Crews on the Moon will need a helper that can fetch samples, carry tools and work with equipment made for human hands. Before anything flies, a space training centre wants a ground demonstrator: a humanlike torso on a small wheeled rover. One operator guides the arms with their own arm movements while a second person drives. The robot must pick things up from the ground, set them down on its own deck and keep going over rough test ground. Trainees and staff stand close to it, so a stop must leave it safe, with nothing falling.

It runs in dry, dusty halls and yards at 5 to 35 °C, under Earth's gravity. The site's chargers supply 48 V.

| Need | Target or limit |
|---|---|
| Yearly volume | 3 |
| Payload | 5 kg in each hand |
| Reach, shoulder to fingertip | at least 0.7 m |
| Pick up and set down | from the ground ahead of the wheels to its own deck |
| Running time | 2.5 h at 600 W average |
| Speed | at least 1 m/s, also up a 15° slope |
| Rough ground | 200 mm height difference under a single wheel |
| Manoeuvring | turns on the spot |
| Clearance under the body | at least 200 mm |
| Size, torso upright, at any steering angle | at most 2.4 m long, 1.25 m wide, 1.75 m high |
| Mass | at most 240 kg |
| Emergency stop | to ISO 13850; limbs and load stay where they are |
| Cost of parts and work | at most €250,000 each, tooling included |

## Design

**Reaching the ground without tipping**

The floor pick-up sets the layout. With the shoulders at 1186 mm and an arm of about 820 mm, an upright torso stops 366 mm short of the ground. Longer arms would cure that, but every extra centimetre raises the shoulder torque. I bend the torso instead. A pitch axis at the front of the hull, 545 mm up, swings it 70° forward. The shoulders then come down to about 590 mm and stand 1.2 m ahead of the hull's middle, well past the tyres.

That bend needs the strongest joint. I estimate 24 kg for both arms and 12 kg for chest and head. With the arms held out, 10 kg of payload at 1.37 m gives 134 N m, the arms at 0.92 m give 217, and the chest and turntable about 70: roughly 420 N m. A 3.9 N m motor through a 160:1 strain-wave reducer of size 40 is rated at 460. The torso hangs between two 12.7 mm cheeks. The drive's output is fixed to the right one, which alone takes this moment into the front bulkhead: about 475 N m with its half of the weight. Over 340 mm of height it becomes a pair of 1.4 kN forces. A 45 mm strip of the 4.76 mm bulkhead would see about 900 MPa, so two 45 × 15 bars behind it carry the forces out toward the hull's sides at about 54 MPa, measured at their screw holes.

The bent, loaded torso pulls about 330 N m over the front axle, and the rest of the robot holds back with about 159 kg × 9.81 × 0.715 m = 1,100 N m. The 12.5 kg battery goes at the rear to help.

Above the pitch axis sits a yaw turntable, ±170°, so that the hands reach the deck. With the torso bent and the loaded arms out sideways it sees about 120 N m; its drive is rated at 140. A crossed roller ring carries the tilting moment, so the yaw reducer only turns. The torso's 11 mm power trunk passes through a slip ring rather than twisting.

**Wheels that climb and turn**

Fixed axles would lift a wheel off the ground on a 200 mm bump. I put each of the four wheels on its own leg, swinging from a hull corner 10° down and 60° up. A 200 mm rise takes 32° of swing. The torso stands over the front axle, so a front wheel carries about 618 N with payload; at a 420 mm lever that is 260 N m. The hip drive, 2.6 N m and 160:1, is rated at 300 and peaks at 480. A parallel linkage would keep the steering axis upright, at the price of more joints on every leg. I accept that the axis tilts with the leg, and steer with the legs near their driving position.

Skid steering would be simpler, but scrubbing the tyres round takes about 0.7 × 2,011 N × 0.715 m = 1,000 N m, and the wheels can give 880 N × 0.43 m = 380. So every wheel steers. Its kingpin stands 215 mm inboard of the tyre's middle, which leaves the hub free for the wheel's drive. The axles point at the robot's centre at 73°, and the travel that way is 90°. Full rated traction puts 220 N × 0.215 m = 47 N m on a steering gearmotor rated at 80. On a leg swung up 32° the kingpin leans, and the wheel's load adds 618 N × sin 32° × 0.215 m = 70 N m. The lean leaves 47 × cos 32° = 40 N m from the traction. The sum, about 110, is over the rating but under the 120 peak, so the motor's heating has to be worked out, or a stronger one fitted.

The 20 mm steel kingpin runs in two ball bearings 102 mm apart. With the torso bent, 730 N on the wheel gives 157 N m, or 1.5 kN at each bearing, and about 35 MPa in the pin at the knuckle's face. Only the lower bearing is pressed on; the upper one is bonded, so the pin can slide through the knuckle at assembly.

Each wheel has a 1.25 N m motor and 50:1, rated at 44 N m. A 15° slope with 5% rolling drag takes 620 N in all, or 31 N m a wheel. The wheel shroud runs 1.5 mm from the fixed carrier as a labyrinth against dust.

**Five kilograms at arm's length**

The operator's arms have to map onto the robot's, so each arm gets three shoulder axes, an elbow, a forearm twist and two wrist axes. At full stretch the payload gives 5 × 9.81 × 0.70 = 34 N m at the shoulder and a 12 kg arm adds about 29. The shoulder drives are rated at 64, with 120 at peak. That leaves no margin for a long hold, so the brake takes over. The elbow sees about 30 N m against 40. A toothed belt lets its motor sit up in the arm, beside the reducer.

Six finger actuators of 19 mm diameter would need 114 mm side by side, and the palm is 80 mm wide. They go in the forearm and pull tendons through sheaths. Pulley levers of 8, 5 and 3 mm use 16 × π/2 = 25 mm of tendon for a full curl, about the actuator's stroke. Hooked over a handle, each finger carries 12 N at 59 mm, or 0.7 N m, against 1.5 at the knuckle. Palm and finger segments are milled from 7075, because the forks and tendon slots leave thin ears.

**Stopping without dropping**

Three stop buttons, on the deck's tail and the torso's back and chest, and a radio receiver act on a safety relay. Without the chest's button, only the radio stop would be in reach from the front. The relay opens two contactors in series, which cut both the motor supply and the supply that holds the brakes off. Hips, wheels, steering, waist, neck, shoulders, elbows, wrists and fingers have spring-applied brakes. The hip's holds 2.4 × 160 = 384 N m. Gear friction alone might let the head nod, so the neck's bought servos are 15 mm longer than the forearms' and hold a brake. Those in the forearm twist have none.

**Three a year**

Moulds for more than twenty shells can't pay back over three robots, so the shells are sintered in PA12, mostly 3 mm thick, then smoothed and painted. The hull is laser-cut 5052 plate with sawn 6061 bars. Brackets, hubs and feet are milled. Only the tyre gets a mould; its grooves run straight across, so two halves open along the axle.

The cost limit also decides the joints. Sixteen of them share one layout in four sizes: turned housing, frameless motor, strain-wave reducer, brake, encoders and a centre tube that keeps cables off the rotor. One servo board design serves 22 places. One leg hub fits all four corners, because either flat side takes the column.

Drives are built and wired on the bench. Hips go onto their brackets, then into the hull; legs, waist, battery and electronics, deck, spine, head and arms follow. The deck lifts off after six screws and two disconnected leads to reach the battery and electronics.

**Check against the brief**

- **Payload:** to be tested; the shoulder sits at its rating at full stretch. The waist's 420 of 460 N m rests on estimated masses too. If the arms weigh more, they must get lighter or these drives stronger.
- **Arm reach:** met, 0.82 m.
- **Ground to deck:** met onto the lids, with one 5 kg load at a time on the middle one, which is meant for 50 N. The grip reaches 0.70 m from the shoulder; the ground is 0.59 m below it when bent, the middle lid's middle 0.67 m away when turned sideways. The open rear compartments are beyond the hands, so people load those.
- **Running time:** met on paper; 1.5 kWh from a 1.92 kWh pack. It has a 48 V charging socket; the site's chargers must still be matched to the pack's end voltage.
- **Speed and slope:** met by calculation; 1.36 m/s at 65 rpm, and 31 of 44 N m on the slope.
- **Rough ground:** not met for 200 mm holes; on rises, to be tested. By calculation, a wheel that rolls up the rise asks 260 of 300 N m; the leg's own weight takes off about 60, and the push up a 15° ramp adds about as much. A leg reaches only 43 mm down, so for a 200 mm hole the other three must swing up, and the hull sinks by about 157 mm. That leaves 80 mm under it and misses the clearance, so for holes the legs must reach further down. With the torso upright and facing forward, a front wheel can't be lifted onto a step, because the weight lies toward the front axle and would tip the robot onto that wheel. So the controller works out the balance from the joint angles and the hull's tilt, for empty and for full hands, and blocks any lift of a front wheel that the other three can't balance. Whether the test ground has 200 mm steps or only slopes is a question for the training centre; on steps the robot misses this need until weight is moved back, which has to be worked out and isn't in the model. The thin 11 mm tread gives little, so shocks reach the hip reducers; that needs testing.
- **Turning on the spot:** met, with the arms raised first, since a hanging hand is in a front leg's way. The front tyres then stand 486 mm ahead of their hips. With the loaded arms held forward that gives about 630 N × 0.486 m = 306 N m, less 19 kg × 9.81 × 0.3 m = 56 for the leg's own weight: about 250 of the hip's 300.
- **Clearance:** met on level ground, 237 mm under the hull. The steering forks hang lower, at 138 mm; if the training centre counts them as body, they must be raised.
- **Size:** met; 2.13 m long and 1.13 m wide at the worst steering angles with the legs in their driving position, 1.53 m high.
- **Mass:** estimated at 195 kg, to be weighed. A sum of heavier estimates for each group gives 212, still inside the limit.
- **Emergency stop:** not met, and still to be tested. The forearm twists rely on gear friction, so a load held off their axis may turn the hand. Before release, both of these servos need a spring-applied brake, which the model doesn't have. A servo like the neck's is 15 mm longer and 90 g heavier. At the shoulder that adds 5 × 9.81 × 0.015 = 0.7 N m for the payload and 0.3 for the brake, and the forearm's own weight moves out too, while the shoulders have only 1 N m to spare. So the arm must get shorter or lighter elsewhere, or its shoulders stronger, and that has to be worked out. From the front, the chest's button is in reach with the torso upright: 1.06 m up and less than 0.2 m behind the front of the tyres. With the torso bent, the button on its back lies on top, 0.77 m up and ahead of the tyres. With the torso turned sideways an arm hangs in front of both, and the radio stop remains. Unless the risk assessment shows that this is enough, the hull's nose needs a button too.
- **Two operators:** not shown; the radio link is there, but the arm-tracking and driving controls aren't in the model and must be chosen.
- **Dust and temperature:** to be tested.
- **Cost:** not costed; parts, work and tooling must be priced before release. The shared drives, the single board and the shells without moulds serve it.

Some travels can't be combined, and the controller limits them. These limits, and the block on lifting a front wheel, go into its software before the first run on any ground. With a leg 10° down, its wheel steers only 20° toward the leg. With the head turned 80°, it nods only 25°. With the torso bent and loaded, a level front leg would ask 730 N × 0.444 m = 324 N m, less about 65 for its own weight. That leaves little of the hip's 300 for shocks. Front wheels turned for the spot have a longer lever still, 0.486 m, so the robot bends only with its legs within 10° of the driving position and those wheels within 10° of straight ahead. The lever is then at most 0.373 m: 730 N × 0.373 m = 272 N m, less about 50 for the leg's own weight, or about 220 of the hip's 300.

design.py (build123d, millimetres) builds the pieces and their assembly, and ends with product, the parts list, where each made piece names the folder of its shop programs. Part 1 of 5:

FILE: design.py
"""Lunar centaur robot: a humanlike torso on a hull with four swinging legs and steered wheels.

x points forward, y left, z up. Limbs are laid out for the right front; Frame mirrors them to the other corners.
"""
import functools
import math
from bisect import bisect
from collections import defaultdict
from contextlib import contextmanager
from itertools import accumulate
from types import SimpleNamespace as Sizes

from build123d import *


def sin(a):
    return math.sin(math.radians(a))


def cos(a):
    return math.cos(math.radians(a))


def ring(pcd, count, start=0, at=(0, 0)):
    return [(at[0] + pcd / 2 * cos(start + 360 * k / count), at[1] + pcd / 2 * sin(start + 360 * k / count)) for k in range(count)]


def grid(us, vs):
    return [(u, v) for u in us for v in vs]


# ---------------------------------------------------------------- stock and standards
SHEET, PLATE_5, PLATE_6, PLATE_10, PLATE_13 = 3.04, 4.76, 6.35, 9.53, 12.7  # the shop's inch plate
PITCH = {2: 0.4, 2.5: 0.45, 3: 0.5, 4: 0.7, 5: 0.8, 6: 1, 8: 1.25, 12: 1}  # ISO 261; M12 is fine
CLEAR = {2: 2.4, 2.5: 2.9, 3: 3.4, 4: 4.5, 5: 5.5, 6: 6.6, 8: 9}  # ISO 273
CLEAR_COARSE = {4: 4.8}  # for holes far apart in a sintered shell
CAP_HEAD = {2: (3.8, 1.5), 2.5: (4.5, 2), 3: (5.5, 2.5), 4: (7, 3), 5: (8.5, 4), 6: (10, 5), 8: (13, 6)}  # ISO 4762: head, key
BEARINGS = {6902: (15, 28, 7, 19.5), 6803: (17, 26, 5, 19.9), 6805: (25, 37, 7, 28.8), 6004: (20, 42, 12, 27)}  # bore, outside, width, inner ring
LEAD, SEAT_FIT = 0.5, 0.01  # lead-in chamfer; seats of fixed outer rings are M7
SLIP, BOND, TIGHT, CUT_PLAY = 0.06, 0.06, 0.04, 0.4  # on the diameter: pilots, glued seats, press fits, laser-cut and printed holes
PIN_SLIP, PIN_FLOAT = 0.04, 1  # a dowel's slot is so much wider than the dowel, and so much longer than wide
WALL = 3  # sintered shells
ALU, ALU_SHEET, ALU_HARD, STEEL, STAINLESS, BRONZE = "aluminium 6061-T6", "aluminium 5052-H32", "aluminium 7075-T6", "alloy steel 42CrMo4", "stainless steel 303", "phosphor bronze"
WHITE, BLACK, GREY, BRIGHT, GREEN = "white paint", "black paint", "#c4c4c8 paint", "aluminium", "#46f5b4 plastic"

# ---------------------------------------------------------------- joint drives; output face at z = 0, motor toward -z
def drive_sizes(**sizes):
    s = Sizes(**{**USUAL_DRIVE, **sizes})
    s.shaft, s.seat, s.width, s.shoulder = BEARINGS[s.bearing]
    s.shaft_bore, s.ring_seat, s.hub = s.tube + 1.5, s.tube + 4, s.tube + 5
    s.z_reducer = -s.nose - s.flange
    s.z_front = s.z_reducer - 2 - s.width  # underside of the front bearing
    s.z_housing = s.z_reducer - s.housing
    s.z_rear = s.z_housing + 1 - s.width  # underside of the rear bearing
    s.z_floor = s.z_rear - 3
    s.z_board = s.z_floor - s.brake - BRAKE_POST
    s.z_cup = s.z_board - s.room
    s.z_cap = s.z_cup - s.cap
    s.z_dish = s.z_cup - DISH_DEPTH - DISH_WALL
    s.z_stator = (s.z_housing + 3, s.z_front - 2)
    return s


BRAKE_D, BRAKE_POST, DISH_D, DISH_DEPTH, DISH_WALL = 58, 9, 68, 5.5, 2.5  # the cap's dish leaves 12.9 over the board
BOARD_D, BOARD_T, BOARD_BORE, BOARD_PCD = 70, 1.6, 14, 50
MOTOR_NOTCH, SMALL_NOTCH = (150, 12), (0, 8)  # in the board's rim, for the leads: angle, width
BUS_IN, BUS_OUT, MOTOR_PLUG, MOUTH_Z = (2, 20), (2, -20), (-21, -5), 5.4  # mouths of the right-angle Micro-Fit 3.0 headers
SMALL_PLUGS, PLUG_H = {"encoder": (14, 0), "brake": (27, 7.7), "12 V out": (27, -7.7)}, 8.9  # JST GH, mated
ENCODER_D, ENCODER_SPLIT, READER_Z, SPACER_H, TRACK_Z, RING_HUB = 42, 27, (3.2, 5.2), 5.5, 5.7, (7.5, 11)  # from the board; both tracks lie 0.5 over the reader
PILOT_D, PILOT_H, PIN_DEEP = 24, 2, 12  # on every reducer's output; how far a dowel goes into it
TUBE_D, TUBE_WALL, LINER_BORE = 11, 1, 8
LEAD_R, LEAD_HOLE = 31.5, 4.5  # way of the motor's leads through the cup's floor
ENTRY_HOLES = {"Waist grommet": 9, "Lead grommet": 6}
# entries: where a cable comes in through the side of the cup: angle, height over the board, grommet
USUAL_DRIVE = dict(bolts=6, out_pin=0, tube=TUBE_D, room=9, cap_hole=0, lead_r=LEAD_R, entries=())
LARGE = drive_sizes(name="Large", out_d=84, out_pcd=62, out_m=8, out_depth=14, out_pin=8, nose=27, nose_d=113, flange=12, flange_d=138, pcd=125, m=6, housing=40, housing_d=146,
                    cup_d=108, cup_bore=85, cap=4, tie_pcd=96, tie_m=5, ties=8, tie_length=60, stator_d=85, rotor_d=52, bearing=6805, brake=17)
WAIST_DRIVE = drive_sizes(name="Waist", out_d=100, out_pcd=68, out_m=8, out_depth=14, out_pin=10, nose=32, nose_d=127, flange=14, flange_d=160, pcd=144, m=8, housing=44, housing_d=168,
                          cup_d=138, cup_bore=115, cap=4, tie_pcd=126, tie_m=5, ties=8, tie_length=60, stator_d=115, rotor_d=74, bearing=6805, brake=17, lead_r=44,
                          entries=[(-22.5, 3, "Waist grommet")])
MEDIUM = drive_sizes(name="Medium", out_d=50, out_pcd=38, out_m=5, out_depth=10, nose=15, nose_d=70, flange=9, flange_d=90, pcd=81, m=4, housing=36, housing_d=95,
                     cup_d=95, cup_bore=72, cap=3, cap_hole=18, tie_pcd=83, tie_m=4, ties=3, tie_length=50, stator_d=70, rotor_d=42, bearing=6803, brake=12)
TURNTABLE = drive_sizes(name="Turntable", bolts=8, out_d=56, out_pcd=42, out_m=6, out_depth=10, nose=14, nose_d=80, flange=10, flange_d=106, pcd=95, m=5, housing=38, housing_d=111,
                        cup_d=95, cup_bore=72, cap=6, cap_hole=18, tie_pcd=83, tie_m=4, ties=3, tie_length=60, stator_d=70, rotor_d=42, bearing=6805, brake=12, tube=14, room=15,
                        entries=[(50, 7.5, "Waist grommet"), (-50, 7.5, "Waist grommet"), (180, 5, "Lead grommet")])  # the waist's yaw
SLIP_RING_D, SLIP_RING_L, SLIP_RING_PCD, SLIP_RING_OUT = 54, 60, 64, 42
SERVO_D, SERVO_L, SERVO_NOSE, SERVO_OUT_D, SERVO_PCD, SERVO_OUT_PCD = 55, 50, 10, 32, 47, 22  # bought hollow servo actuator
NECK_SERVO_L = 65  # the same with a brake

# ---------------------------------------------------------------- hull and deck
HULL_Y, HULL_LOW, HULL_TOP = 299, 240, 650  # inner face of the sides
BULKHEAD_X, NOSE_X = 345, 418  # outer faces
BAY_X = BULKHEAD_X - PLATE_5
HIP_X, HIP_Z, EAR_R, EAR_SCREW_R, BRACKET_T = 435, 545, 105, 92, 25
EAR_SCREWS = [(EAR_SCREW_R * cos(a), EAR_SCREW_R * sin(a)) for a in (90 - 22.5 * k for k in range(9))] + grid((-35, -70), (EAR_SCREW_R, -EAR_SCREW_R))
BRACKET_SCREWS = (-75, -25, 25, 75)
RAIL_W, RAIL_H, RAIL_END_SCREWS = 45, 15, (12, 33)
SILL_SCREWS, SILL_Z, FLOOR_SCREWS, FLOOR_SCREW_Y = (-310, -100, 100, 310), HULL_LOW + SHEET + RAIL_H / 2, (-280, 0, 280), 264
STRIP_Z, STRIP_L, STRIP_FEED, AERIALS, AERIAL_Z = 622, 690, -300, (-251, -159), 507
CHEEK_Y, CHEEK_SCREWS, NOSE_SCREWS = 88, (275, 365, 520, 615), (280, 400)
CHEEK_MID = CHEEK_Y + PLATE_13 / 2
BEAM_HALF, BEAM_Z, BEAM_SCREW_Y = 270, CHEEK_SCREWS[::3], 245
NOTCH_Y, NOTCH_Z, NOSE_GLAND, GROMMET_D = 165, 440, (44, 590), 30  # the nose is open here for the leg hubs
NOSE_TOP, NOSE_COVER_X, NOSE_COVER_SCREWS = HULL_TOP - SHEET, 475, (370, 400)
ISOLATOR_Z, STOP_FEED_Y, FAN_Y, FAN_Z, FAN_PITCH, GLAND_Y, GLAND_Z = 580, 40, 75, 470, 71.5, 140, 545  # rear wall
PANEL_HOLE, DECK_STOP_X, BACK_STOP = 22.3, -405, (528, 1195)  # IEC 60947-5-1; one stop button stands on the deck's tail, one on the torso's back
CHEST_STOP, CHEST_PAD = (853, 32, 1060), 7  # and one on its chest, on a pad that evens out the curved wall
DECK_X, DECK_Y, DECK_T, DECK_BAY, SKIRT_TOP = 455, 275, 5, (423, 198), 680
TRAY_X, TRAY_Y, TRAY_TOP, TRAY_T, DIVIDER_X, DIVIDER_Y, LID_X = 342, 236, 733, 8, -166, 77, 118
CLEAT_L, LID_STOP_L, CATCH_X, CATCH_H = 150, 20, (-30, 230), 12  # under the lids
LID_WALL = LID_X - 1 - TRAY_T / 2  # bears both lids where they meet
DECK_TOP, PAYLOAD_HOLE = HULL_TOP + DECK_T, (-290, 170)
DECK_SCREWS = (-285, -23, 315)  # reached through the rear skirts and the handles' loops
HANDLE_X, HANDLE_W, HANDLE_TOP, KNOB_Z, KNOB_BOSS = (-58, 280), 128, 730, 688, 10
# Units on the floor: x, y, length, width, height, pitch of the screws along x and y, thread, rows and columns of sockets
UNITS = {"Battery": (-205, 0, 220, 490, 160, 180, 440, 6, 1, 2), "Hull computer": (205, 0, 150, 200, 60, 120, 170, 4, 1, 5), "Converter": (50, 170, 150, 100, 40, 120, 0, 4, 2, 3),
         "Contactor": (10, -60, 60, 60, 65, 44, 0, 5, 2, 3), "Fuse": (10, -190, 90, 36, 35, 70, 0, 4, 2, 1), "Safety relay": (215, -185, 110, 45, 95, 90, 0, 4, 5, 1),
         "Radio": (215, 185, 110, 70, 35, 90, 0, 4, 4, 1), "Distribution": (-60, 0, 50, 260, 50, 30, 230, 4, 2, 12), "Brake chopper": (107, -180, 70, 130, 50, 50, 110, 4, 1, 1)}
SOCKET_PITCH, SOCKET_H = 20, 8
UNIT_COPIES = {"Converter": [(0, 0), (0, -115)], "Contactor": [(0, 0), (80, 0)]}

# ---------------------------------------------------------------- legs and wheels; origin on the hip axis, in the leg's middle plane
LEG_Y, KING_X, WHEEL_R, WHEEL_W, WHEEL_OUT, STEER = 215, 715, 200, 145, 215, -22
LEG_LEAN, COLUMN_OFF, HUB_R, HUB_T = 13, 58, 42, 20  # the column's lean and its distance from the hip axis
SLEEVE_TOP, CONE_TOP, CONE_END, SLEEVE_D, SLEEVE_BORE, CONE_D, CONE_FLANGE = 32, 130, 300, 80, 62, 96, 122  # stations down the column
SLEEVE_SCREWS, CONE_SCREWS = [(-6, 21), (-6, -21), (19, 12), (19, -12)], ring(71, 8, 22.5)
FOOT_SCREWS = grid((-49.5, 49.5), (-23, 23))
SLEEVE_PINS, CONE_PIN, FOOT_PINS = grid([6], (-25, 25)), ring(71, 1), grid((-53, 53), [0])  # dowels
KING = (KING_X - HIP_X, WHEEL_R - HIP_Z)
FOOT_IN, FOOT_OUT, FOOT_H, FORK_H, FOOT_NOSE, FORK_DEPTH, KING_SEAT = 45, 32, 120, 80, 40, 100, 15
FOOT_COVER_SCREWS = [(-110, 48), (-110, -48), (-188, 22)]
FOOT_SLOT, FOOT_SEAM_X, SEAM_W, SEAM_DEEP = (-20, 22, -21, -11), -64, 1.6, 0.5
KINGPIN_D, KINGPIN_HEX, HEX_L, CROSS_PIN = 20, 17, 22, 8
GEARMOTOR_D, GEARMOTOR_L, GEARMOTOR_PCD, TOWER_D, TOWER_H, TOWER_SCREW_Z = 72, 185, 60, 82, 215, 20
TOWER_ENTRIES = grid((12, -12), [190])
KNUCKLE_W, KNUCKLE_H, KNUCKLE_ENTRY, CARRIER_D, CARRIER_BORE, CARRIER_PCD = 48, 66, 57, 116, 96, 106
KNUCKLE_OUT, CARRIER_AT, LIGHT_AT, SHROUD_AT, WEB_AT, HUB_CONE_END = 66, 76, 106, 120, 193, 280  # stations along the axle
TREAD, GROOVES, GROOVE_W, GROOVE_DEEP = 11, 56, 4, 4
RIM_R = WHEEL_R - TREAD
SHROUD_D, SHROUD_SCREWS, HUB_CAP_D, CAP_TAIL, CAP_SEAT, CAP_FINGER = 220, ring(196, 3), 100, (98, 22), 92, 12

# ---------------------------------------------------------------- skins: rows of height, half width, back, front, fullness (front, back), widest line
CHEST = [(796, 74, 643, 786, (3.8, 4), 712), (835, 86, 632, 795, (3.5, 4), 712), (900, 106, 610, 808, (3.2, 4), 706), (980, 134, 565, 832, (3.0, 4.5), 698), (1060, 158, 536, 852, (3.0, 5), 688),
         (1120, 168, 529, 851, (3.3, 5), 682), (1190, 169, 529, 832, (4.2, 5), 680), (1279, 168, 532, 809, (4.4, 5), 680)]
HEAD = [(1324, 62, 674, 884, (3, 3), 780), (1340, 74, 660, 899, (3, 3), 780), (1366, 84, 648, 908, (3, 3), 775), (1400, 90, 644, 912, (3, 3), 770), (1448, 88, 651, 917, (3, 3), 772),
        (1532, 84, 657, 910, (3, 2.8), 780)]
CHEST_DOME, HEAD_DOME = 48, 66
FOREARM = [(-228, 57, -59, 59, 3.6, 0), (-190, 65, -67, 67, 3.6, 0), (-135, 68, -71, 71, 3.6, 0), (-88, 65, -68, 68, 3.6, 0), (-56, 55, -57, 57, 3.4, 0)]  # from the elbow

# ---------------------------------------------------------------- waist, chest and head
WAIST_X, WAIST_Z, TORSO_X, YAW_Z, CHEEK_R = 535, 545, 720, 692, 95
LINK_Y = CHEEK_Y - WAIST_DRIVE.nose  # inner face of the waist link's plates
LINK_SCREWS, LINK_PIN, LINK_TIE, NOSE_MOUNTS = (-48, -30, 30, 48), 39, (640, 572), grid([773], (-40, 40))  # screws and dowel from the yaw axis
YAW_BEARING = Sizes(bore=55, outside=120, width=15, split=82, inner_screws=ring(65, 8, 22.5), outer_screws=ring(105, 8, 22.5))  # crossed roller ring RU85
YAW_DECK_L, YAW_DECK_T, YAW_SEAT, BEARING_FLANGE = 132, 19, 4, (30.5, 1.5)
OUTLET, OUTLET_THREAD, FAIRING_SCREWS = (452, 578), 32, [(590, 610), (575, 478)]
SPINE_Z, SPINE_HALF, SPINE_TOP, SPINE_PCD, SPINE_PINS, FOOT_FLOOR = 800, 52, 1226, 96, (-32, 32), 10
SHOULDER_Z, SHOULDER_Y, PITCH_OUT = 1186, 244, 160
CHEST_SEAM = [(700, 780), (700, 880, 30), (630, 990, 30), (630, 1300)]
FRONT_BOSSES, BACK_BOSSES = grid((-30, 30), [905]) + grid((-72, 72), [1118]), grid((-30, 30), [860]) + grid((-95, 95), [1186])
COMPUTER_Z, COMPUTER_FEET, ARM_OUTLETS, ARM_OUTLET_X = 1020, grid((-38, 38), (-60, 60)), grid((-88, 88), [1010]), 560
SHEAR_FOOT, SHEAR_LEAN, SHEAR_L, SHEAR_SCREWS = (33, 860), 9.5, 240, (18, 76, 184, 226)  # the spine's side webs
CHEST_LIGHT = [(842, 1172), (850, 1135), (855, 1078), (846, 1078), (842, 1135), (834, 1172)]
COLLAR = [(722, 50), (722, 74), (775, 70), (804, 47), (817, 17), (860, 14), (860, 0), (798, 0), (789, 32), (763, 49)]  # half of it, from above
COLLAR_HEM = [(18, 1200), (18, 1218), (38, 1237), (50, 1246), (50, 1200)]  # from the front: takes the feather edge off the collar's underside
FLANK = [(690, 1074), (783, 1080), (870, 1056), (870, 780), (690, 780)]  # the recess under the breast, from the side
FLANK_FRONT = [(52, 1100), (52, 974), (67, 950), (75, 924), (64, 875), (52, 785), (190, 785), (190, 1100)]  # and from the front
NECK_X, NECK_D, NECK_TOP, NOD_Z, NOD_Y = 730, 84, 1330, 1372, -36
NECK_Z = SPINE_TOP - PLATE_10 + SERVO_NOSE
ANGLE, ANGLE_T, ANGLE_TOP, HELMET_SCREWS = 70, 6, 46, [(-20, 14), (20, 14), (0, -20)]
CROWN = [(600, 1449), (861, 1449), (875, 1495), (950, 1502), (950, 1560), (600, 1560)]
CROWN_MAGNETS, MAGNET = grid([700], (-64, 64)) + grid([840], (-66, 66)), (8, 3)
EAR = [(744, 1439), (802, 1439), (820, 1391), (752, 1391), (760, 1394), (816, 1395), (800, 1436), (750, 1436)]
JAW_LINE = [(640, 1400), (732, 1390), (828, 1381), (844, 1411), (884, 1385)]
VISOR, VISOR_X, EYE_Z, EYE_PITCH = [(0, 1445), (58, 1443), (72, 1432), (72, 1404), (47, 1387), (0, 1391)], 872, 1421, 65
HELMET_LAND, VISOR_LAND = 880.5, 883.5  # at the visor's sides both end square, not in a feather edge

# ---------------------------------------------------------------- right arm; origin where the shoulder's axes cross, +y toward the chest
ROLL_OUT, BRACKET_PLATE, DISC_D, DISC_Y, TAIL_L, TWIST_Z = 52, 10, 126, (54, 72), 42, -74
ROLL_RING_SCREWS = [(-30, -56), (-24, -67), (24, -67), (30, -56)]
ARM_HALF, ARM_FRONT, ARM_BACK, ELBOW, ELBOW_R, ELBOW_BEND = 48, 32, -26, (28, -210), 42, 8  # from the twist drive's output
ARM_TOP = PLATE_10 - MEDIUM.nose
RING_SCREWS, FRONT_COVER_SCREWS, BACK_COVER_SCREWS = grid((-18, 24), [ARM_TOP - PLATE_10 / 2]), [(26, -110), (26, -122)], [(-20, -110), (-20, -168)]
ELBOW_MOTOR, MOTOR_PCD, PULLEY_TEETH, BELT_PITCH, BELT_Y, BELT_SET = (2, -140), 32, (18, 24), 3, (-64, -58), 1
BELT_COVER_SCREWS, ARM_BOARD, ELBOW_LEADS = [(12, -166), (44, -232)], (-66, -70), ((-7, 7), -152)
ARM_SEAM_Z, SPLITTER = -116, (-60, -36, -128, -112)
ELBOW_PIT = (42, -96)  # the front cover's lower edge rises to here, over the folded forearm
ELBOW_SCREWS, ELBOW_OUT, ELBOW_PCD, ELBOW_OUT_PCD, YOKE_END, YOKE_FOOT, YOKE_SCREWS = 16, -10, 71, 26, 40, -44, [(-22, 28), (22, 28), (0, 34)]
FOREARM_TWIST = YOKE_FOOT - PLATE_6 - SERVO_L - SERVO_NOSE  # from the elbow
FRAME_END, FRAME_PLATE, CUFF_END, WRIST_Z, POST_SCREWS = -112, 8, -146, -222, [(-20, 0), (20, 0)]  # from the forearm's twist output
FINGER_DRIVES = [(36 * cos(a), 36 * sin(a)) for a in (45, 90, 135, 172, 312, 210)]
PITCH_DRIVE, YAW_DRIVE, ROD_END, FINGER_STROKE = (34, 0), (-8, -32), -152, 25
CUFF_SCREWS, SHELL_SCREWS = [(44 * cos(a), 44 * sin(a)) for a in (27, 153, 293)], grid((-43, 43), (-41, 41))
# ---------------------------------------------------------------- right hand; origin on the wrist's yaw axis, the palm looks along +y
WRIST_DROP, PITCH_HORN, YAW_HORN, CROSS_W, CROSS_T, WRIST_PIN = 14, 28, -32, 18, 12, 5
PALM_W, PALM_Y, PALM_TOP, KNUCKLE_Z, FINGER_X, THUMB = 80, (-12, 9), -12, -95, (30, 10, -10, -30), (30, -3, -30)
PHALANX, THUMB_L, FINGER_W, TONGUE, PAD_T = (45, 28, 22), 33, 16, 9, 1.5
HORN_SCREWS, PALM_SCREWS = [(0, -19), (0, -30)], [(-34, -44), (34, -49)]
TENDON_D, SHEATH_D, CORD_D, STOP_THREAD, STOP_HEAD = 1, 3, 2.5, 8, 8  # Dyneema tendon, its sheath, the elastic cord, the sheath's stop
SLOT, PULLEY_W, PULLEY_GROOVE, WEB, ANCHOR, SWING_ANCHOR, BRIDGE = 4, 3.8, 2.15, (-3.5, 2), 12, 13.5, (11.5, 19.5)
GUIDE_END = CUFF_END - 5
# Where each sheath bows, from the forearm's twist output: slack for the wrist's and the thumb's whole travel
FINGER_BOWS, THUMB_BOW, SWING_BOW = [(30, 40, -200), (12, 36, -200), (-24, 40, -200), (-32, 28, -202)], [(32, -45, -194), (67, -27, -206)], (-47, -12, -194)


def finger_joint(name, r, lever, pin):
    """r: of the tongue; lever: the tendon's radius on the pulley. The cord rides on the pulley's rims."""
    return Sizes(name=name, r=r, lever=lever, pin=pin, neck=r + 0.5, fork=r + 3, rim=lever + 1.2, cord=lever + 1.9)


KNUCKLE, MIDDLE, TIP = finger_joint("Knuckle", 9.5, 8, 4), finger_joint("Middle", 6.5, 5, 3), finger_joint("Tip", 6.5, 3, 3)  # the knuckle closes first, the tip last
TAKE_UP = {"index": FINGER_STROKE, "middle": FINGER_STROKE, "ring": FINGER_STROKE, "little": FINGER_STROKE, "thumb": 17, "thumb swing": 12.5}  # for 90 degrees at each joint
CURL, THUMB_CURL, OPPOSED = 10, 18, {"right": 0, "left": 70}

# ================================================================ features
SUB = Mode.SUBTRACT
PIECES, MAKERS, FEATURES, _notes = {}, {}, {}, []


def across(axis, level):
    """The sketch plane across an axis; its coordinates are (y, z), (x, z) or (x, y)."""
    return {"x": Plane.YZ.offset(level), "y": Plane.XZ.offset(-level), "z": Plane.XY.offset(level)}[axis]


def on(face, level, points=((0, 0),)):
    """Places on a face that looks along "+x" to "-z", each with its z pointing out of the face."""
    plane, out = across(face[1], level), Vector(*[float(face[0] + "1") * (a == face[1]) for a in "xyz"])
    return [Plane(plane.from_local_coords(tuple(p)), x_dir=plane.x_dir, z_dir=out).location for p in points]


def chain(arcs):
    """A face from (start, middle or None, end) arcs, joined by straight lines."""
    edges = []
    for (a, m, b), (following, _, _) in zip(arcs, arcs[1:] + arcs[:1]):
        if m is not None:
            edges.append(Edge.make_three_point_arc(a, m, b))
        if (following - b).length > 1e-6:
            edges.append(Edge.make_line(b, following))
    return Face(Wire(edges))


def outline(*corners, r=0):
    """A polygon of (u, v) or (u, v, radius) corners."""
    points, arcs = [Vector(c[0], c[1]) for c in corners], []
    for k, (c, p) in enumerate(zip(corners, points)):
        radius = c[2] if len(c) > 2 else r
        a, b = (points[k - 1] - p).normalized(), (points[(k + 1) % len(points)] - p).normalized()
        half = math.acos(max(-1, a.dot(b))) / 2
        reach = radius / math.tan(half)
        arcs.append((p + a * reach, p + (a + b).normalized() * (radius / math.sin(half) - radius) if radius else None, p + b * reach))
    return chain(arcs)


def wrap(*circles):
    """The line that a belt takes anticlockwise round (u, v, radius) circles; a negative radius is a hollow, 0 a corner."""
    normals, arcs = [], []
    for a, b in zip(circles, circles[1:] + circles[:1]):
        normals.append(math.degrees(math.atan2(b[1] - a[1], b[0] - a[0]) - math.acos((a[2] - b[2]) / math.dist(a[:2], b[:2]))))
    for k, (u, v, r) in enumerate(circles):
        start, end = normals[k - 1], normals[k]
        sweep = (end - start) % 360 if r > 0 else -((start - end) % 360)
        a, m, b = (Vector(u + r * cos(t), v + r * sin(t)) for t in (start, start + sweep / 2, end))
        arcs.append((a, m if r else None, b))
    return chain(arcs)


def oblong(u0, u1, v0, v1, r=0):
    return outline((u0, v0), (u1, v0), (u1, v1), (u0, v1), r=r)


def circle(d, at=(0, 0)):
    return Face(Wire.make_circle(d / 2, Plane.XY.shift_origin((*at, 0))))


def prism(axis, lo, hi, *sketches, mode=Mode.ADD):
    """Extrudes sketches along an axis from lo to hi."""
    way = Vector(*[a == axis for a in "xyz"])
    extrude([across(axis, min(lo, hi)) * s for s in sketches], abs(hi - lo), dir=way, mode=mode)


def spun(profile):
    return Solid.revolve(Plane.XZ * outline(*profile), 360, Axis.Z)


def turned(*profile, mode=Mode.ADD):
    """Revolves (diameter, z) or (diameter, z, chamfer) corners about z."""
    points, corners = [Vector(c[0] / 2, c[1]) for c in profile], []
    for k, (c, p) in enumerate(zip(profile, points)):
        near = [points[k - 1], points[(k + 1) % len(points)]]
        corners += [p + (q - p).normalized() * c[2] for q in near] if len(c) > 2 else [p]
    corners = [(p.X, p.Y) for p in corners]
    _notes.append(dict(kind="profile", points=corners))
    revolve(Plane.XZ * outline(*corners), Axis.Z, mode=mode)


def sleeve(outside, bore, z0, z1, mode=Mode.ADD):
    turned((bore, z0), (outside, z0), (outside, z1), (bore, z1), mode=mode)


def _sink(places, profile, **note):
    tool = spun([(0, 0), *[(d / 2, -z) for d, z in profile], (0, -profile[-1][1])])
    add([tool.moved(p) for p in places], mode=SUB)
    _notes.extend(dict(note, at=tuple(p.position), along=tuple(-Plane(p).z_dir)) for p in places)


def drill(places, d, depth):
    _sink(places, [(d, 0), (d, depth)], kind="drill", d=d, depth=depth)


def clearance(places, m, depth, sunk=0, countersunk=False, series=CLEAR):
    """A hole for a screw; sunk is the depth of a counterbore for its head."""
    d, head = series[m], 2.24 * m + 0.2 if countersunk else math.ceil(CAP_HEAD[m][0] + 1)
    mouth = [(head, 0), (d, (head - d) / 2)] if countersunk else [(head, 0), (head, sunk), (d, sunk)] if sunk else [(d, 0)]
    _sink(places, [*mouth, (d, depth)], kind="drill", d=d, depth=depth, countersink=head * countersunk, counterbore=(head, sunk) if sunk else None)


def tap(places, m, depth, through=False):
    core, deep = round(m - PITCH[m], 1), depth + 3 * PITCH[m]
    _sink(places, [(m, 0), (m, depth)] + ([] if through else [(core, depth), (core, deep)]), kind="tap", d=m, depth=depth, through=through)


def ream(places, d, depth):
    _sink(places, [(d + 0.6, 0), (d, 0.3), (d, depth)], kind="ream", d=d, depth=depth, countersink=d + 0.6)


def bore(places, d, depth):
    _sink(places, [(d + 2 * LEAD, 0), (d, LEAD), (d, depth)], kind="bore", d=d, depth=depth)


def pin_slot(places, pin, depth, angle=0):
    """A milled slot for a dowel, at an angle to each place's x. It holds the dowel across, and leaves its distance along the slot free."""
    d, places = pin + PIN_SLIP, [p * Rot(0, 0, angle) for p in places]
    tool = Solid.extrude(wrap((-PIN_FLOAT / 2, 0, d / 2), (PIN_FLOAT / 2, 0, d / 2)), (0, 0, -depth))
    add([tool.moved(p) for p in places], mode=SUB)
    _notes.extend(dict(kind="slot", d=d, length=d + PIN_FLOAT, depth=depth, at=tuple(p.position), along=tuple(-Plane(p).z_dir), way=tuple(Plane(p).x_dir)) for p in places)


def piece(name, **entry):
    """Lists a piece under its name; its holes and turned profile are kept for the machines."""
    def register(build):
        @functools.cache
        def make():
            _notes.clear()
            part = build()
            FEATURES[name] = list(_notes)
            return part
        make.title, PIECES[name], MAKERS[name] = name, entry, make
        return make
    return register


def made(name, material, finish, **more):
    return piece(name, folder=name.lower().replace(" ", "_"), material=material, finish=finish, **more)


def bought(name, what, grams, finish="steel", material="steel", **more):
    return piece(name, bought=what, grams=grams, finish=finish, material=material, **more)


def mirrored(right):
    """The left-hand piece of a right-hand one."""
    name, flip = right.title.replace(" right", " left"), lambda v: (v[0], -v[1], v[2])

    @made(name, PIECES[right.title]["material"], PIECES[right.title]["finish"])
    def make():
        part = mirror(right(), about=Plane.XZ)
        _notes[:] = [dict(n, at=flip(n["at"]), along=flip(n["along"])) if "at" in n else n for n in FEATURES[right.title]]
        return part
    return make


# ================================================================ standard parts
def standard(name, what, build):
    if name not in PIECES:
        piece(name, bought=what, **({"finish": "blackened steel"} if "crew" in name else {}))(build)
    return name


def screw(m, length, kind="cap"):
    """Grade 12.9 (button and countersunk heads 10.9); in metal it is fitted with medium thread locker."""
    def build():
        head, key = CAP_HEAD[m]
        shape = {"cap": [(head, 0), (head, m, m / 10), (0, m)], "button": [(1.9 * m, 0), (1.9 * m, 0.1 * m), (1.7 * m, 0.25 * m), (0.9 * m, 0.55 * m), (0, 0.55 * m)], "flat": [(2.24 * m, 0), (0, 0)]}[kind]
        with BuildPart() as p:
            turned((0, -length), (m, -length, 0.12 * m), (m, -0.62 * m if kind == "flat" else 0), *shape)
            prism("z", shape[-1][1] - 0.45 * m, shape[-1][1], outline(*ring((key if kind == "cap" else 0.62 * m) / cos(30), 6)), mode=SUB)
        return p.part
    title, norm = {"cap": ("Screw", "ISO4762"), "button": ("Button screw", "ISO7380"), "flat": ("Countersunk screw", "ISO10642")}[kind]
    return standard(f"{title} M{m}x{length}", f"{norm} M{m}x{length}", build)


def dowel(d, length):
    def build():
        with BuildPart() as p:
            turned((0, 0), (d, 0, d / 10), (d, length, d / 10), (0, length))
        return p.part
    return standard(f"Dowel {d}x{length}", f"ISO2338 {d}x{length}", build)


def plain_ring(outside, inside, z0, z1):
    with BuildPart() as p:
        sleeve(outside, inside, z0, z1)
    return p.part


def insert(m, length):
    return standard(f"Insert M{m}", f"INSERT M{m}x{length}", lambda: plain_ring(m + 1, m, -length, 0))


def bearing(number):
    inside, outside, width, split = BEARINGS[number]
    return (standard(f"Bearing {number} inner", f"BEARING {number}", lambda: plain_ring(split, inside, 0, width)),
            standard(f"Bearing {number} outer", f"BEARING {number}", lambda: plain_ring(outside, split + 0.1, 0, width)))


# ================================================================ joint drives
def mount_holes(s):
    return ring(s.pcd, s.bolts)


def output_holes(s):
    return ring(s.out_pcd, s.bolts)


def output_pins(s, at=(0, 0)):
    return ring(s.out_pcd, 2, 90, at)


def reducer_case(s):
    with BuildPart() as p:
        turned((s.out_d + 0.1, -1), (s.nose_d, -1, LEAD), (s.nose_d, -s.nose), (s.flange_d, -s.nose), (s.flange_d, s.z_reducer, LEAD), (s.out_d + 0.1, s.z_reducer))
        clearance(on("+z", -s.nose, mount_holes(s)), s.m, s.flange)
    return p.part


def reducer_output(s):
    """Output flange, inner ring of the crossed roller bearing and flexspline."""
    web, tube = s.z_reducer + s.flange, s.tube + BOND
    with BuildPart() as p:
        turned((tube, PILOT_H), (PILOT_D - SLIP, PILOT_H, LEAD), (PILOT_D - SLIP, 0), (s.out_d, 0, LEAD), (s.out_d, s.z_reducer + 1), (s.out_d - 2, s.z_reducer + 1), (s.out_d - 2, web), (tube, web))
        tap(on("+z", 0, output_holes(s)), s.out_m, s.out_depth)
        if s.out_pin:
            ream(on("+z", 0, output_pins(s)), s.out_pin + 0.02, s.out_depth)
    return p.part


def wave_generator(s):
    return plain_ring(s.out_d - 2.2, s.hub, s.z_reducer, s.z_reducer + s.flange - 2)


def drive_housing(s):
    rear = [(s.housing_d, s.z_front - 10), (s.housing_d - 16, s.z_housing, 3)] if s in (LARGE, WAIST_DRIVE) else [(s.housing_d, s.z_housing, 1)]
    with BuildPart() as p:
        turned((s.flange_d + SLIP, -s.nose - 0.5, LEAD), (s.housing_d, -s.nose - 0.5, LEAD), *rear, (s.stator_d + BOND, s.z_housing, LEAD), (s.stator_d + BOND, s.z_stator[1]),
               (s.stator_d - 4, s.z_stator[1]), (s.stator_d - 4, s.z_front), (s.seat - SEAT_FIT, s.z_front, LEAD), (s.seat - SEAT_FIT, s.z_reducer - 2), (s.seat - 3, s.z_reducer - 2), (s.seat - 3, s.z_reducer),
               (s.flange_d + SLIP, s.z_reducer))
        tap(on("+z", s.z_reducer, mount_holes(s)), s.m, 2.5 * s.m)
        tap(on("-z", s.z_housing, ring(s.tie_pcd, s.ties)), s.tie_m, 13)
    return p.part


def entry(s, angle, height):
    return Rot(0, 0, angle) * on("+x", s.cup_d / 2, [(0, s.z_board - height)])[0]


def drive_cup(s):
    top, floor = s.z_housing + 2, s.z_housing + 2 - s.z_floor
    groove = [(s.cup_d - 3, s.z_housing), (s.cup_d - 3, s.z_housing - 3), (s.cup_d, s.z_housing - 3, LEAD)] if s is MEDIUM else [(s.cup_d, s.z_housing, 1)]
    with BuildPart() as p:
        turned((s.seat, top, LEAD), (s.stator_d, top, LEAD), (s.stator_d, s.z_housing), *groove, (s.cup_d, s.z_cup, LEAD), (s.cup_bore, s.z_cup, LEAD), (s.cup_bore, s.z_floor),
               (s.seat - 3, s.z_floor), (s.seat - 3, s.z_rear - 0.5), (s.seat, s.z_rear - 0.5))
        clearance(on("-z", s.z_cup, ring(s.tie_pcd, s.ties)), s.tie_m, s.z_housing - s.z_cup)
        tap(on("+z", top, ring(BOARD_PCD, 3)), 3, floor, through=True)
        drill(on("+z", top, ring(2 * s.lead_r, 1, 180 - MOTOR_NOTCH[0])), LEAD_HOLE, floor)
        for angle, height, grommet in s.entries:
            drill([entry(s, angle, height)], ENTRY_HOLES[grommet], 13)
    return p.part


def drive_cap(s):
    """Dished over the board's plugs. The turntable's is flat, and carries the slip ring."""
    dished, lip = s is not TURNTABLE, s.cup_bore - 4
    outer, inner, rise = (s.z_dish, s.z_cup - DISH_DEPTH, DISH_D + 2 * DISH_WALL) if dished else (s.z_cap, s.z_cup, 0)
    middle = [(s.cap_hole, outer, 1), (s.cap_hole, inner, 1)] if s.cap_hole else [(0, outer), (0, inner)]
    if dished:
        middle = [(rise, s.z_cap), (rise, outer, 1.5), *middle, (DISH_D, inner), *[(DISH_D, s.z_cup)] * (lip > DISH_D)]
    with BuildPart() as p:
        turned((lip, s.z_cup), (lip, s.z_cup + 2), (s.cup_bore - SLIP, s.z_cup + 2, LEAD), (s.cup_bore - SLIP, s.z_cup), (s.cup_d, s.z_cup), (s.cup_d, s.z_cap, 1), *middle)
        clearance(on("-z", s.z_cap, ring(s.tie_pcd, s.ties)), s.tie_m, s.cap)
        if not dished:
            tap(on("-z", s.z_cap, ring(SLIP_RING_PCD, 3, 60)), 3, s.cap, through=True)
    return p.part


def rotor_shaft(s):
    """From quenched and tempered bar: the thin wall must bear the press fits of wave generator and brake disc."""
    collar, end, land, seat, hub = s.z_stator[1] - 2, s.z_board + RING_HUB[0], round(s.shoulder - 0.5), s.shaft + 0.01, s.hub + TIGHT
    lead_in = lambda z, way: [(hub, z), *[(seat - 1, z)] * (seat - 1 > hub), (seat, z + way)]
    with BuildPart() as p:
        turned((s.shaft_bore, -s.nose - 1.5), (hub, -s.nose - 1.5, 0.3), *lead_in(s.z_reducer, -1), (seat, s.z_front), (land, s.z_front),
               (land, collar + 3), (land + 5, collar + 3), (land + 5, collar), (land - BOND, collar), (land - BOND, s.z_rear + s.width, 0.3), (seat, s.z_rear + s.width),
               *lead_in(s.z_floor, 1)[::-1], (hub, s.z_board + RING_HUB[1]), (s.ring_seat - BOND, s.z_board + RING_HUB[1]), (s.ring_seat - BOND, end, 0.3), (s.shaft_bore, end))
    return p.part


def cable_tube(s):
    """Turns with the output: it keeps the cables off the rotor and carries the output's encoder ring."""
    with BuildPart() as p:
        sleeve(s.tube, s.tube - 2 * TUBE_WALL, s.z_board, -2)
    return p.part


def tube_liner(s):
    """Stands past both ends of the tube, so that no core touches steel."""
    return plain_ring(s.tube - 2 * TUBE_WALL - BOND, LINER_BORE, s.z_board - 1, -1)


def stator(s):
    return plain_ring(s.stator_d, s.rotor_d + 1, *s.z_stator)


def rotor(s):
    return plain_ring(s.rotor_d, round(s.shoulder - 0.5), s.z_stator[0] + 2, s.z_stator[1] - 2)


def brake_body(s):
    """Three screws hold it to the cup; the encoder's reader and the board stand on its posts."""
    back, posts = s.z_floor - s.brake, ring(BOARD_PCD, 3, 180)
    with BuildPart() as p:
        turned((42.4, s.z_floor), (BRAKE_D, s.z_floor), (BRAKE_D, back), (ENCODER_SPLIT + 6, back), (ENCODER_SPLIT + 6, back + 1.5), (s.hub + 4, back + 1.5), (s.hub + 4, s.z_floor - 6), (42.4, s.z_floor - 6))
        prism("z", s.z_board + SPACER_H, back, *[circle(6, at) for at in posts])
        tap(on("-z", s.z_board + SPACER_H, posts), 3, 9)
        clearance(on("-z", back, ring(BOARD_PCD, 3)), 3, s.brake)
    return p.part


def brake_disc(s):
    """Its hub is held between the motor's encoder ring and the shaft's shoulder, or the medium drive's rear bearing."""
    end, hub = s.z_board + RING_HUB[1], s.hub + 3.8
    front = [(s.hub, s.z_floor), (hub, s.z_floor)] if s is not MEDIUM else [(s.hub, s.z_floor), (s.shaft + 0.2, s.z_floor), (s.shaft + 0.2, s.z_rear), (hub, s.z_rear)]
    with BuildPart() as p:
        turned(*front, (hub, s.z_floor - 2), (42, s.z_floor - 2), (42, s.z_floor - 5.8), (hub, s.z_floor - 5.8), (hub, end), (s.hub, end))
    return p.part


def motor_ring(s):
    """The outer track of the encoder, 2 clear of the brake; z = 0 is the board."""
    low, high = RING_HUB
    with BuildPart() as p:
        turned((s.ring_seat, low), (s.ring_seat, high), (s.hub + 3, high), (s.hub + 3, low + 1), (ENCODER_SPLIT + 3, low + 1), (ENCODER_SPLIT + 3, low - 0.5), (ENCODER_D, low - 0.5),
               (ENCODER_D, TRACK_Z), (ENCODER_SPLIT + 1, TRACK_Z), (ENCODER_SPLIT + 1, low))
    return p.part


def output_ring(s):
    """The inner track, level with the outer one."""
    top = RING_HUB[0] - 0.5
    with BuildPart() as p:
        turned((s.tube + BOND, 2), (s.tube + 2.5, 2), (s.tube + 2.5, TRACK_Z), (ENCODER_SPLIT, TRACK_Z), (ENCODER_SPLIT, top), (s.tube + BOND, top))
    return p.part


def reducer(name, s, what, grams):
    return [bought(f"{name} {part}", what, grams * share)(functools.partial(build, s))
            for part, share, build in (("reducer", 0.55, reducer_case), ("reducer output", 0.35, reducer_output), ("wave generator", 0.1, wave_generator))]


def motor(s, what, grams, brake, brake_grams):
    return [bought(f"{s.name} stator", what, grams * 0.75, "copper")(functools.partial(stator, s)), bought(f"{s.name} rotor", what, grams * 0.25)(functools.partial(rotor, s)),
            bought(f"{s.name} brake", brake, brake_grams * 0.85)(functools.partial(brake_body, s)), bought(f"{s.name} brake disc", brake, brake_grams * 0.15)(functools.partial(brake_disc, s)),
            bought(f"{s.name} wave washer", f"bearing preload wave washer {s.seat} mm, 1.5 mm high when free", s.seat / 60, flexible=True)(lambda: plain_ring(s.seat - 0.4, s.seat - 4, s.z_rear - 0.5, s.z_rear))]


reducer("Large", LARGE, "strain wave reducer size 32, 160:1, hollow, with crossed roller bearing and lip seal", 2540)
reducer("Waist", WAIST_DRIVE, "strain wave reducer size 40, 160:1, hollow, with crossed roller bearing and lip seal", 4400)
reducer("Medium", MEDIUM, "strain wave reducer size 20, 160:1, hollow, with crossed roller bearing and lip seal", 640)
reducer("Turntable", TURNTABLE, "strain wave reducer size 25, 160:1, hollow, flat type with lip seal, for an outside bearing", 850)
reducer("Wheel", MEDIUM, "strain wave reducer size 20, 50:1, hollow, with crossed roller bearing and lip seal", 640)
motor(LARGE, "frameless brushless motor 85 mm, 48 V 400 W, 2.6 N m", 590, "spring-applied brake 24 V 8 W, 2.4 N m", 260)
motor(WAIST_DRIVE, "frameless brushless motor 115 mm, 48 V 570 W, 3.9 N m", 1070, "spring-applied brake 24 V 10 W, 3.2 N m", 280)
motor(MEDIUM, "frameless brushless motor 70 mm, 48 V 370 W, 1.25 N m", 330, "spring-applied brake 24 V 6 W, 1.2 N m", 170)
motor(TURNTABLE, "frameless brushless motor 70 mm, bore 28, 48 V 370 W, 1.25 N m", 320, "spring-applied brake 24 V 6 W, 1.2 N m, bore 19", 170)
make_large_housing = made("Large housing", ALU, WHITE)(lambda: drive_housing(LARGE))
make_large_cup = made("Large cup", ALU, WHITE)(lambda: drive_cup(LARGE))
make_large_cap = made("Large cap", ALU, WHITE)(lambda: drive_cap(LARGE))
make_large_shaft = made("Large shaft", STEEL, "blackened steel")(lambda: rotor_shaft(LARGE))
make_large_tube = made("Large tube", "stainless steel 304", "stainless steel")(lambda: cable_tube(LARGE))
make_waist_housing = made("Waist housing", ALU, WHITE)(lambda: drive_housing(WAIST_DRIVE))
make_waist_cup = made("Waist cup", ALU, WHITE)(lambda: drive_cup(WAIST_DRIVE))
make_waist_cap = made("Waist cap", ALU, WHITE)(lambda: drive_cap(WAIST_DRIVE))
make_waist_shaft = made("Waist shaft", STEEL, "blackened steel")(lambda: rotor_shaft(WAIST_DRIVE))
make_waist_tube = made("Waist tube", "stainless steel 304", "stainless steel")(lambda: cable_tube(WAIST_DRIVE))
make_medium_housing = made("Medium housing", ALU, BRIGHT)(lambda: drive_housing(MEDIUM))
make_medium_cup = made("Medium cup", ALU, BRIGHT)(lambda: drive_cup(MEDIUM))
make_medium_cap = made("Medium cap", ALU, BRIGHT)(lambda: drive_cap(MEDIUM))
make_medium_shaft = made("Medium shaft", STEEL, "blackened steel")(lambda: rotor_shaft(MEDIUM))
make_medium_tube = made("Medium tube", "stainless steel 304", "stainless steel")(lambda: cable_tube(MEDIUM))
make_turntable_housing = made("Turntable housing", ALU, WHITE)(lambda: drive_housing(TURNTABLE))
make_turntable_cup = made("Turntable cup", ALU, WHITE)(lambda: drive_cup(TURNTABLE))
make_turntable_cap = made("Turntable cap", ALU, WHITE)(lambda: drive_cap(TURNTABLE))
make_turntable_shaft = made("Turntable shaft", STEEL, "blackened steel")(lambda: rotor_shaft(TURNTABLE))
make_turntable_tube = made("Turntable tube", "stainless steel 304", "stainless steel")(lambda: cable_tube(TURNTABLE))
for _s in (LARGE, MEDIUM):
    bought(f"{_s.name} liner", f"nylon tube 9 x 8, {-_s.z_board} long", -_s.z_board / 70, "white plastic", "PA6")(functools.partial(tube_liner, _s))
for _s, _motor, _output in ((MEDIUM, "Motor encoder ring", "Output encoder ring"), (TURNTABLE, "Turntable motor ring", "Turntable output ring")):
    bought(_motor, f"outer target of an inductive encoder, 42 mm, bore {_s.ring_seat}, no magnet", 6, "green plastic", "aluminium")(functools.partial(motor_ring, _s))
    bought(_output, f"inner target of an inductive encoder, 27 mm, bore {_s.tube}, no magnet", 3, "green plastic", "aluminium")(functools.partial(output_ring, _s))


@bought("Encoder reader", "dual absolute inductive encoder 42 mm, two concentric coil sets, 17 bit, SPI, 3.3 V 60 mA", 10, "green plastic", "FR4")
def make_encoder_reader():
    posts = ring(BOARD_PCD, 3, 180)
    with BuildPart() as p:
        sleeve(ENCODER_D, 18, *READER_Z)
        prism("z", *READER_Z, *[Rot(0, 0, 180 + 120 * k) * oblong(ENCODER_D / 2 - 2, BOARD_PCD / 2, -2.5, 2.5) for k in range(3)])
        prism("z", 0, SPACER_H, *[circle(6, at) for at in posts])
        drill(on("-z", 0, posts), 3.2, SPACER_H)
    return p.part


@bought("Slip ring", "slip ring 54 mm: two rings of 60 A, three of 10 A, four signal rings and Ethernet", 380, BLACK, "aluminium")
def make_slip_ring():  # its rotor turns with the trunk's cores
    with BuildPart() as p:
        turned((0, 0), (SLIP_RING_PCD + 8, 0), (SLIP_RING_PCD + 8, -4), (SLIP_RING_D, -4), (SLIP_RING_D, -SLIP_RING_L, 1), (0, -SLIP_RING_L))
        clearance(on("-z", -4, ring(SLIP_RING_PCD, 3, 60)), 3, 4)
    return p.part


@made("Servo board", "FR4", "green plastic")
def make_servo_board():
    with BuildPart() as p:
        sleeve(BOARD_D, BOARD_BORE, 0, BOARD_T)
        prism("z", 0, BOARD_T, *[circle(width, ring(BOARD_D, 1, angle)[0]) for angle, width in (MOTOR_NOTCH, SMALL_NOTCH)], mode=SUB)
        drill(on("+z", BOARD_T, ring(BOARD_PCD, 3)), 3.2, BOARD_T)
        for (x, y), span in ((BUS_IN, 7.7), (BUS_OUT, 7.7), (MOTOR_PLUG, 4.7)):  # each header's two pegs
            drill(on("+z", BOARD_T, ring(span, 2, 0, (x, y + math.copysign(4.6, y)))), 3, BOARD_T)
    return p.part


SERVO = "hollow servo actuator 55 mm, 48 V 40 W, strain wave 100:1, with encoders, CAN driver and safe-torque-off input"


def servo_case(length):
    back = -SERVO_NOSE - length
    with BuildPart() as p:
        turned((SERVO_OUT_D + 0.1, -SERVO_NOSE), (SERVO_D, -SERVO_NOSE, LEAD), (SERVO_D, back, LEAD), (10, back), (10, -20.1), (SERVO_OUT_D + 0.1, -20.1))
        tap(on("+z", -SERVO_NOSE, ring(SERVO_PCD, 4, 45)) + on("-z", back, ring(SERVO_PCD, 4, 45)), 3, 8)
    return p.part


def servo_output():
    with BuildPart() as p:
        turned((10, 0), (SERVO_OUT_D, 0, LEAD), (SERVO_OUT_D, -20), (10, -20))
        tap(on("+z", 0, ring(SERVO_OUT_PCD, 4, 45)), 4, 10)
    return p.part


for _name, _what, _grams, _length in (("Servo", SERVO, 340, SERVO_L), ("Neck servo", SERVO + ", and a spring-applied brake 0.3 N m", 430, NECK_SERVO_L)):
    bought(f"{_name} case", _what, _grams, "dark grey paint", "aluminium")(functools.partial(servo_case, _length))
    bought(f"{_name} output", _what, 80)(servo_output)


# ================================================================ hull
def ear_screws(sx):
    return [(sx * (HIP_X + u), HIP_Z + v) for u, v in EAR_SCREWS]


def side_plate(aerials):
    """Right side as drawn; outer face toward -y."""
    low = HIP_Z - EAR_R
    with BuildPart() as p:
        prism("y", -PLATE_5, 0, outline((-BULKHEAD_X, HULL_LOW, 4), (NOSE_X, HULL_LOW, 4), (NOSE_X, low, 4), (HIP_X + EAR_R, low, EAR_R), (HIP_X + EAR_R, HULL_TOP, EAR_R),
                                        (-HIP_X - EAR_R, HULL_TOP, EAR_R), (-HIP_X - EAR_R, low, EAR_R), (-BULKHEAD_X, low, 4)))
        prism("y", -PLATE_5, 0, *[circle(LARGE.housing_d + 1, (x, HIP_Z)) for x in (-HIP_X, HIP_X)], mode=SUB)
        clearance(on("-y", -PLATE_5, ear_screws(1) + ear_screws(-1)), 6, PLATE_5)
        clearance(on("-y", -PLATE_5, grid(SILL_SCREWS, [SILL_Z])), 4, PLATE_5, countersunk=True)
        drill(on("-y", -PLATE_5, [(STRIP_FEED, STRIP_Z)]), 6, PLATE_5)
        if aerials:
            tap(on("-y", -PLATE_5, grid(AERIALS, [AERIAL_Z])), 8, PLATE_5, through=True)
    return p.part

@made("Side plate right", ALU_SHEET, WHITE)
def make_side_plate_right():
    return side_plate(True)


@made("Side plate left", ALU_SHEET, WHITE)
def make_side_plate_left():
    part = mirror(side_plate(False), about=Plane.XZ)
    _notes[:] = [dict(n, at=(n["at"][0], PLATE_5, n["at"][2]), along=(0, -1, 0)) for n in _notes]
    return part


@made("Hip bracket", ALU, WHITE)
def make_hip_bracket():
    back = BULKHEAD_X - HIP_X
    with BuildPart() as p:
        prism("z", 0, BRACKET_T, outline((back, -EAR_R), (EAR_R, -EAR_R, EAR_R), (EAR_R, EAR_R, EAR_R), (back, EAR_R)))
        bore(on("-z", 0), LARGE.nose_d + SLIP, BRACKET_T)
        clearance(on("+z", BRACKET_T, mount_holes(LARGE)), 6, BRACKET_T, sunk=7)
        tap(on("-z", 0, EAR_SCREWS), 6, 14)
        tap(on("-x", back, grid(BRACKET_SCREWS, [BRACKET_T / 2])), 8, 18)
    return p.part


RAIL_ENDS = grid([s * (HULL_Y - u) for s in (1, -1) for u in RAIL_END_SCREWS], (SILL_Z, HULL_TOP - RAIL_H / 2))
BRACKET_ENDS = grid([s * (HULL_Y - BRACKET_T / 2) for s in (1, -1)], [HIP_Z + v for v in BRACKET_SCREWS])
CHEEK_ENDS, BEAM_ENDS = grid((CHEEK_MID, -CHEEK_MID), CHEEK_SCREWS), grid((BEAM_SCREW_Y, -BEAM_SCREW_Y), BEAM_Z)
RAIL_ENDS = [(y, z) for y, z in RAIL_ENDS if z < HIP_Z or abs(y) < HULL_Y - BRACKET_T]  # the upper outer corner lies behind the hip bracket


def fan_screws(y):
    return grid((y - FAN_PITCH / 2, y + FAN_PITCH / 2), (FAN_Z - FAN_PITCH / 2, FAN_Z + FAN_PITCH / 2))[::3]


def bulkhead():
    prism("x", 0, PLATE_5, oblong(-HULL_Y, HULL_Y, HULL_LOW, HULL_TOP, 2))
    clearance(on("+x", PLATE_5, BRACKET_ENDS), 8, PLATE_5)
    clearance(on("+x", PLATE_5, RAIL_ENDS), 6, PLATE_5)
    drill(on("+x", PLATE_5, grid((GLAND_Y, -GLAND_Y), [GLAND_Z])), GROMMET_D, PLATE_5)


@made("Front bulkhead", ALU_SHEET, WHITE)
def make_front_bulkhead():
    with BuildPart() as p:
        bulkhead()
        prism("x", 0, PLATE_5, oblong(-60, 60, 300, 615, 20), *[oblong(s * 190 - 55, s * 190 + 55, 290, 410, 20) for s in (1, -1)], mode=SUB)
        clearance(on("+x", PLATE_5, CHEEK_ENDS + BEAM_ENDS), 6, PLATE_5)
    return p.part


@made("Rear bulkhead", ALU_SHEET, WHITE)
def make_rear_bulkhead():
    with BuildPart() as p:
        bulkhead()
        prism("x", 0, PLATE_5, *[oblong(y - 26, y + 26, FAN_Z + v - 3, FAN_Z + v + 3, 3) for y in (FAN_Y, -FAN_Y) for v in (-24, -12, 0, 12, 24)], mode=SUB)
        drill(on("+x", PLATE_5, grid([0], (ISOLATOR_Z, FAN_Z))), PANEL_HOLE, PLATE_5)
        drill(on("+x", PLATE_5, [(STOP_FEED_Y, ISOLATOR_Z)]), 6, PLATE_5)
        tap(on("+x", PLATE_5, fan_screws(FAN_Y) + fan_screws(-FAN_Y)), 4, PLATE_5, through=True)
    return p.part


@made("Nose plate", ALU_SHEET, WHITE)
def make_nose_plate():
    half = [(HULL_Y, HULL_LOW), (HULL_Y, NOTCH_Z), (NOTCH_Y, NOTCH_Z), (NOTCH_Y, NOSE_TOP), (CHEEK_MID + 7, NOSE_TOP), (CHEEK_MID + 7, NOTCH_Z), (CHEEK_MID - 7, NOTCH_Z), (CHEEK_MID - 7, NOSE_TOP)]
    with BuildPart() as p:
        prism("x", -SHEET, 0, outline(*half, *[(-y, z) for y, z in half[::-1]], r=2))
        clearance(on("+x", 0, grid((CHEEK_MID, -CHEEK_MID), NOSE_SCREWS)), 5, SHEET)
        drill(on("+x", 0, grid((NOSE_GLAND[0], -NOSE_GLAND[0]), NOSE_GLAND[1:])), GROMMET_D, SHEET)
    return p.part


NOSE_COVER_HOLES = grid(NOSE_COVER_SCREWS, (CHEEK_MID, -CHEEK_MID))


@made("Nose cover", ALU_SHEET, WHITE)
def make_nose_cover():
    half = HULL_Y - BRACKET_T - 0.5
    with BuildPart() as p:
        prism("z", 0, SHEET, outline((BULKHEAD_X + 7, -half, 2), (NOSE_COVER_X, -half, 10), (NOSE_COVER_X, half, 10), (BULKHEAD_X + 7, half, 2)))
        clearance(on("+z", SHEET, NOSE_COVER_HOLES), 4, SHEET, countersunk=True)
    return p.part


def grommet(wall, hole=GROMMET_D, bore=25):
    lip = round(1.18 * hole)
    with BuildPart() as p:
        turned((bore, 2, 0.8), (hole + 6, 2, 0.8), (hole + 6, 0), (hole, 0), (hole, -wall), (lip, -wall), (lip, -wall - 2, 0.8), (bore, -wall - 2, 0.8))
    return p.part


bought("Grommet", "rubber grommet 25 x 30, for 5 mm plate", 3, "black rubber", "rubber")(lambda: grommet(DECK_T))
bought("Nose grommet", "rubber grommet 25 x 30, for 3 mm sheet", 3, "black rubber", "rubber")(lambda: grommet(SHEET))
bought("Tower grommet", "strain relief grommet 9 x 14, for 3 mm wall", 1, "black rubber", "rubber")(lambda: grommet(WALL, 14, 9.1))
for _name, _hole, _bore, _length in (("Lead grommet", 6, 3.6, 11), ("Waist grommet", 9, 7.1, 11), ("Forearm grommet", 10, 6, 4.5), ("Back grommet", 18, 12.1, 16)):
    bought(_name, f"rubber sleeve grommet {_bore:.0f} x {_hole}", 1, "black rubber", "rubber")(functools.partial(plain_ring, _hole - BOND, _bore, -_length, 0))


def rail(upper):
    """Flat bar between the bulkheads; its outer edge is at y = 0."""
    with BuildPart() as p:
        prism("x", -BAY_X, BAY_X, oblong(0, RAIL_W, -RAIL_H / 2, RAIL_H / 2))
        ends = grid(RAIL_END_SCREWS[upper:], [0])
        tap(on("+x", BAY_X, ends) + on("-x", -BAY_X, ends), 6, 14)
        tap(on("+z", RAIL_H / 2, grid(DECK_SCREWS if upper else FLOOR_SCREWS, [HULL_Y - FLOOR_SCREW_Y])), 5, RAIL_H, through=True)
        if not upper:
            tap(on("-y", 0, grid(SILL_SCREWS, [0])), 4, 10)
    return p.part


make_sill = made("Sill", ALU, WHITE)(lambda: rail(False))
make_top_rail = made("Top rail", ALU, WHITE)(lambda: rail(True))
FLOOR_HOLES, DECK_HOLES = (grid(xs, (FLOOR_SCREW_Y, -FLOOR_SCREW_Y)) for xs in (FLOOR_SCREWS, DECK_SCREWS))


@made("Cross beam", ALU, WHITE)
def make_cross_beam():
    """Lies behind the front bulkhead and leads the torso's moment from the waist cheeks to the hull's sides."""
    with BuildPart() as p:
        prism("y", -BEAM_HALF, BEAM_HALF, oblong(-RAIL_W, 0, -RAIL_H / 2, RAIL_H / 2))
        clearance(on("+x", 0, grid((CHEEK_MID, -CHEEK_MID), [0])), 6, RAIL_W)
        tap(on("+x", 0, grid((BEAM_SCREW_Y, -BEAM_SCREW_Y), [0])), 6, 14)
    return p.part


def unit_feet(name):
    px, py = UNITS[name][5:7]
    return grid((-px / 2, px / 2), (-py / 2, py / 2) if py else [0])


def unit_places(name):
    return [(UNITS[name][0] + dx, UNITS[name][1] + dy) for dx, dy in UNIT_COPIES.get(name, [(0, 0)])]


@made("Floor", ALU_SHEET, WHITE)
def make_floor():
    with BuildPart() as p:
        prism("z", 0, SHEET, oblong(-BAY_X + 0.3, BAY_X - 0.3, -HULL_Y + 0.3, HULL_Y - 0.3, 2))
        clearance(on("-z", 0, FLOOR_HOLES), 5, SHEET)
        for name, unit in UNITS.items():
            clearance(on("-z", 0, [(x + u, y + v) for x, y in unit_places(name) for u, v in unit_feet(name)]), unit[7], SHEET)
    return p.part


def unit_sockets(name):
    return grid(*[[(k - (n - 1) / 2) * SOCKET_PITCH for k in range(n)] for n in UNITS[name][8:]])


def floor_unit(name):
    length, width, height = UNITS[name][2:5]
    with BuildPart() as p:
        prism("z", 0, height, oblong(-length / 2, length / 2, -width / 2, width / 2, 5))
        prism("z", height, height + SOCKET_H, *[circle(14, at) - oblong(at[0] + 6, at[0] + 8, at[1] - 8, at[1] + 8) for at in unit_sockets(name)])  # keyed
        tap(on("-z", 0, unit_feet(name)), UNITS[name][7], 12)
    return p.part
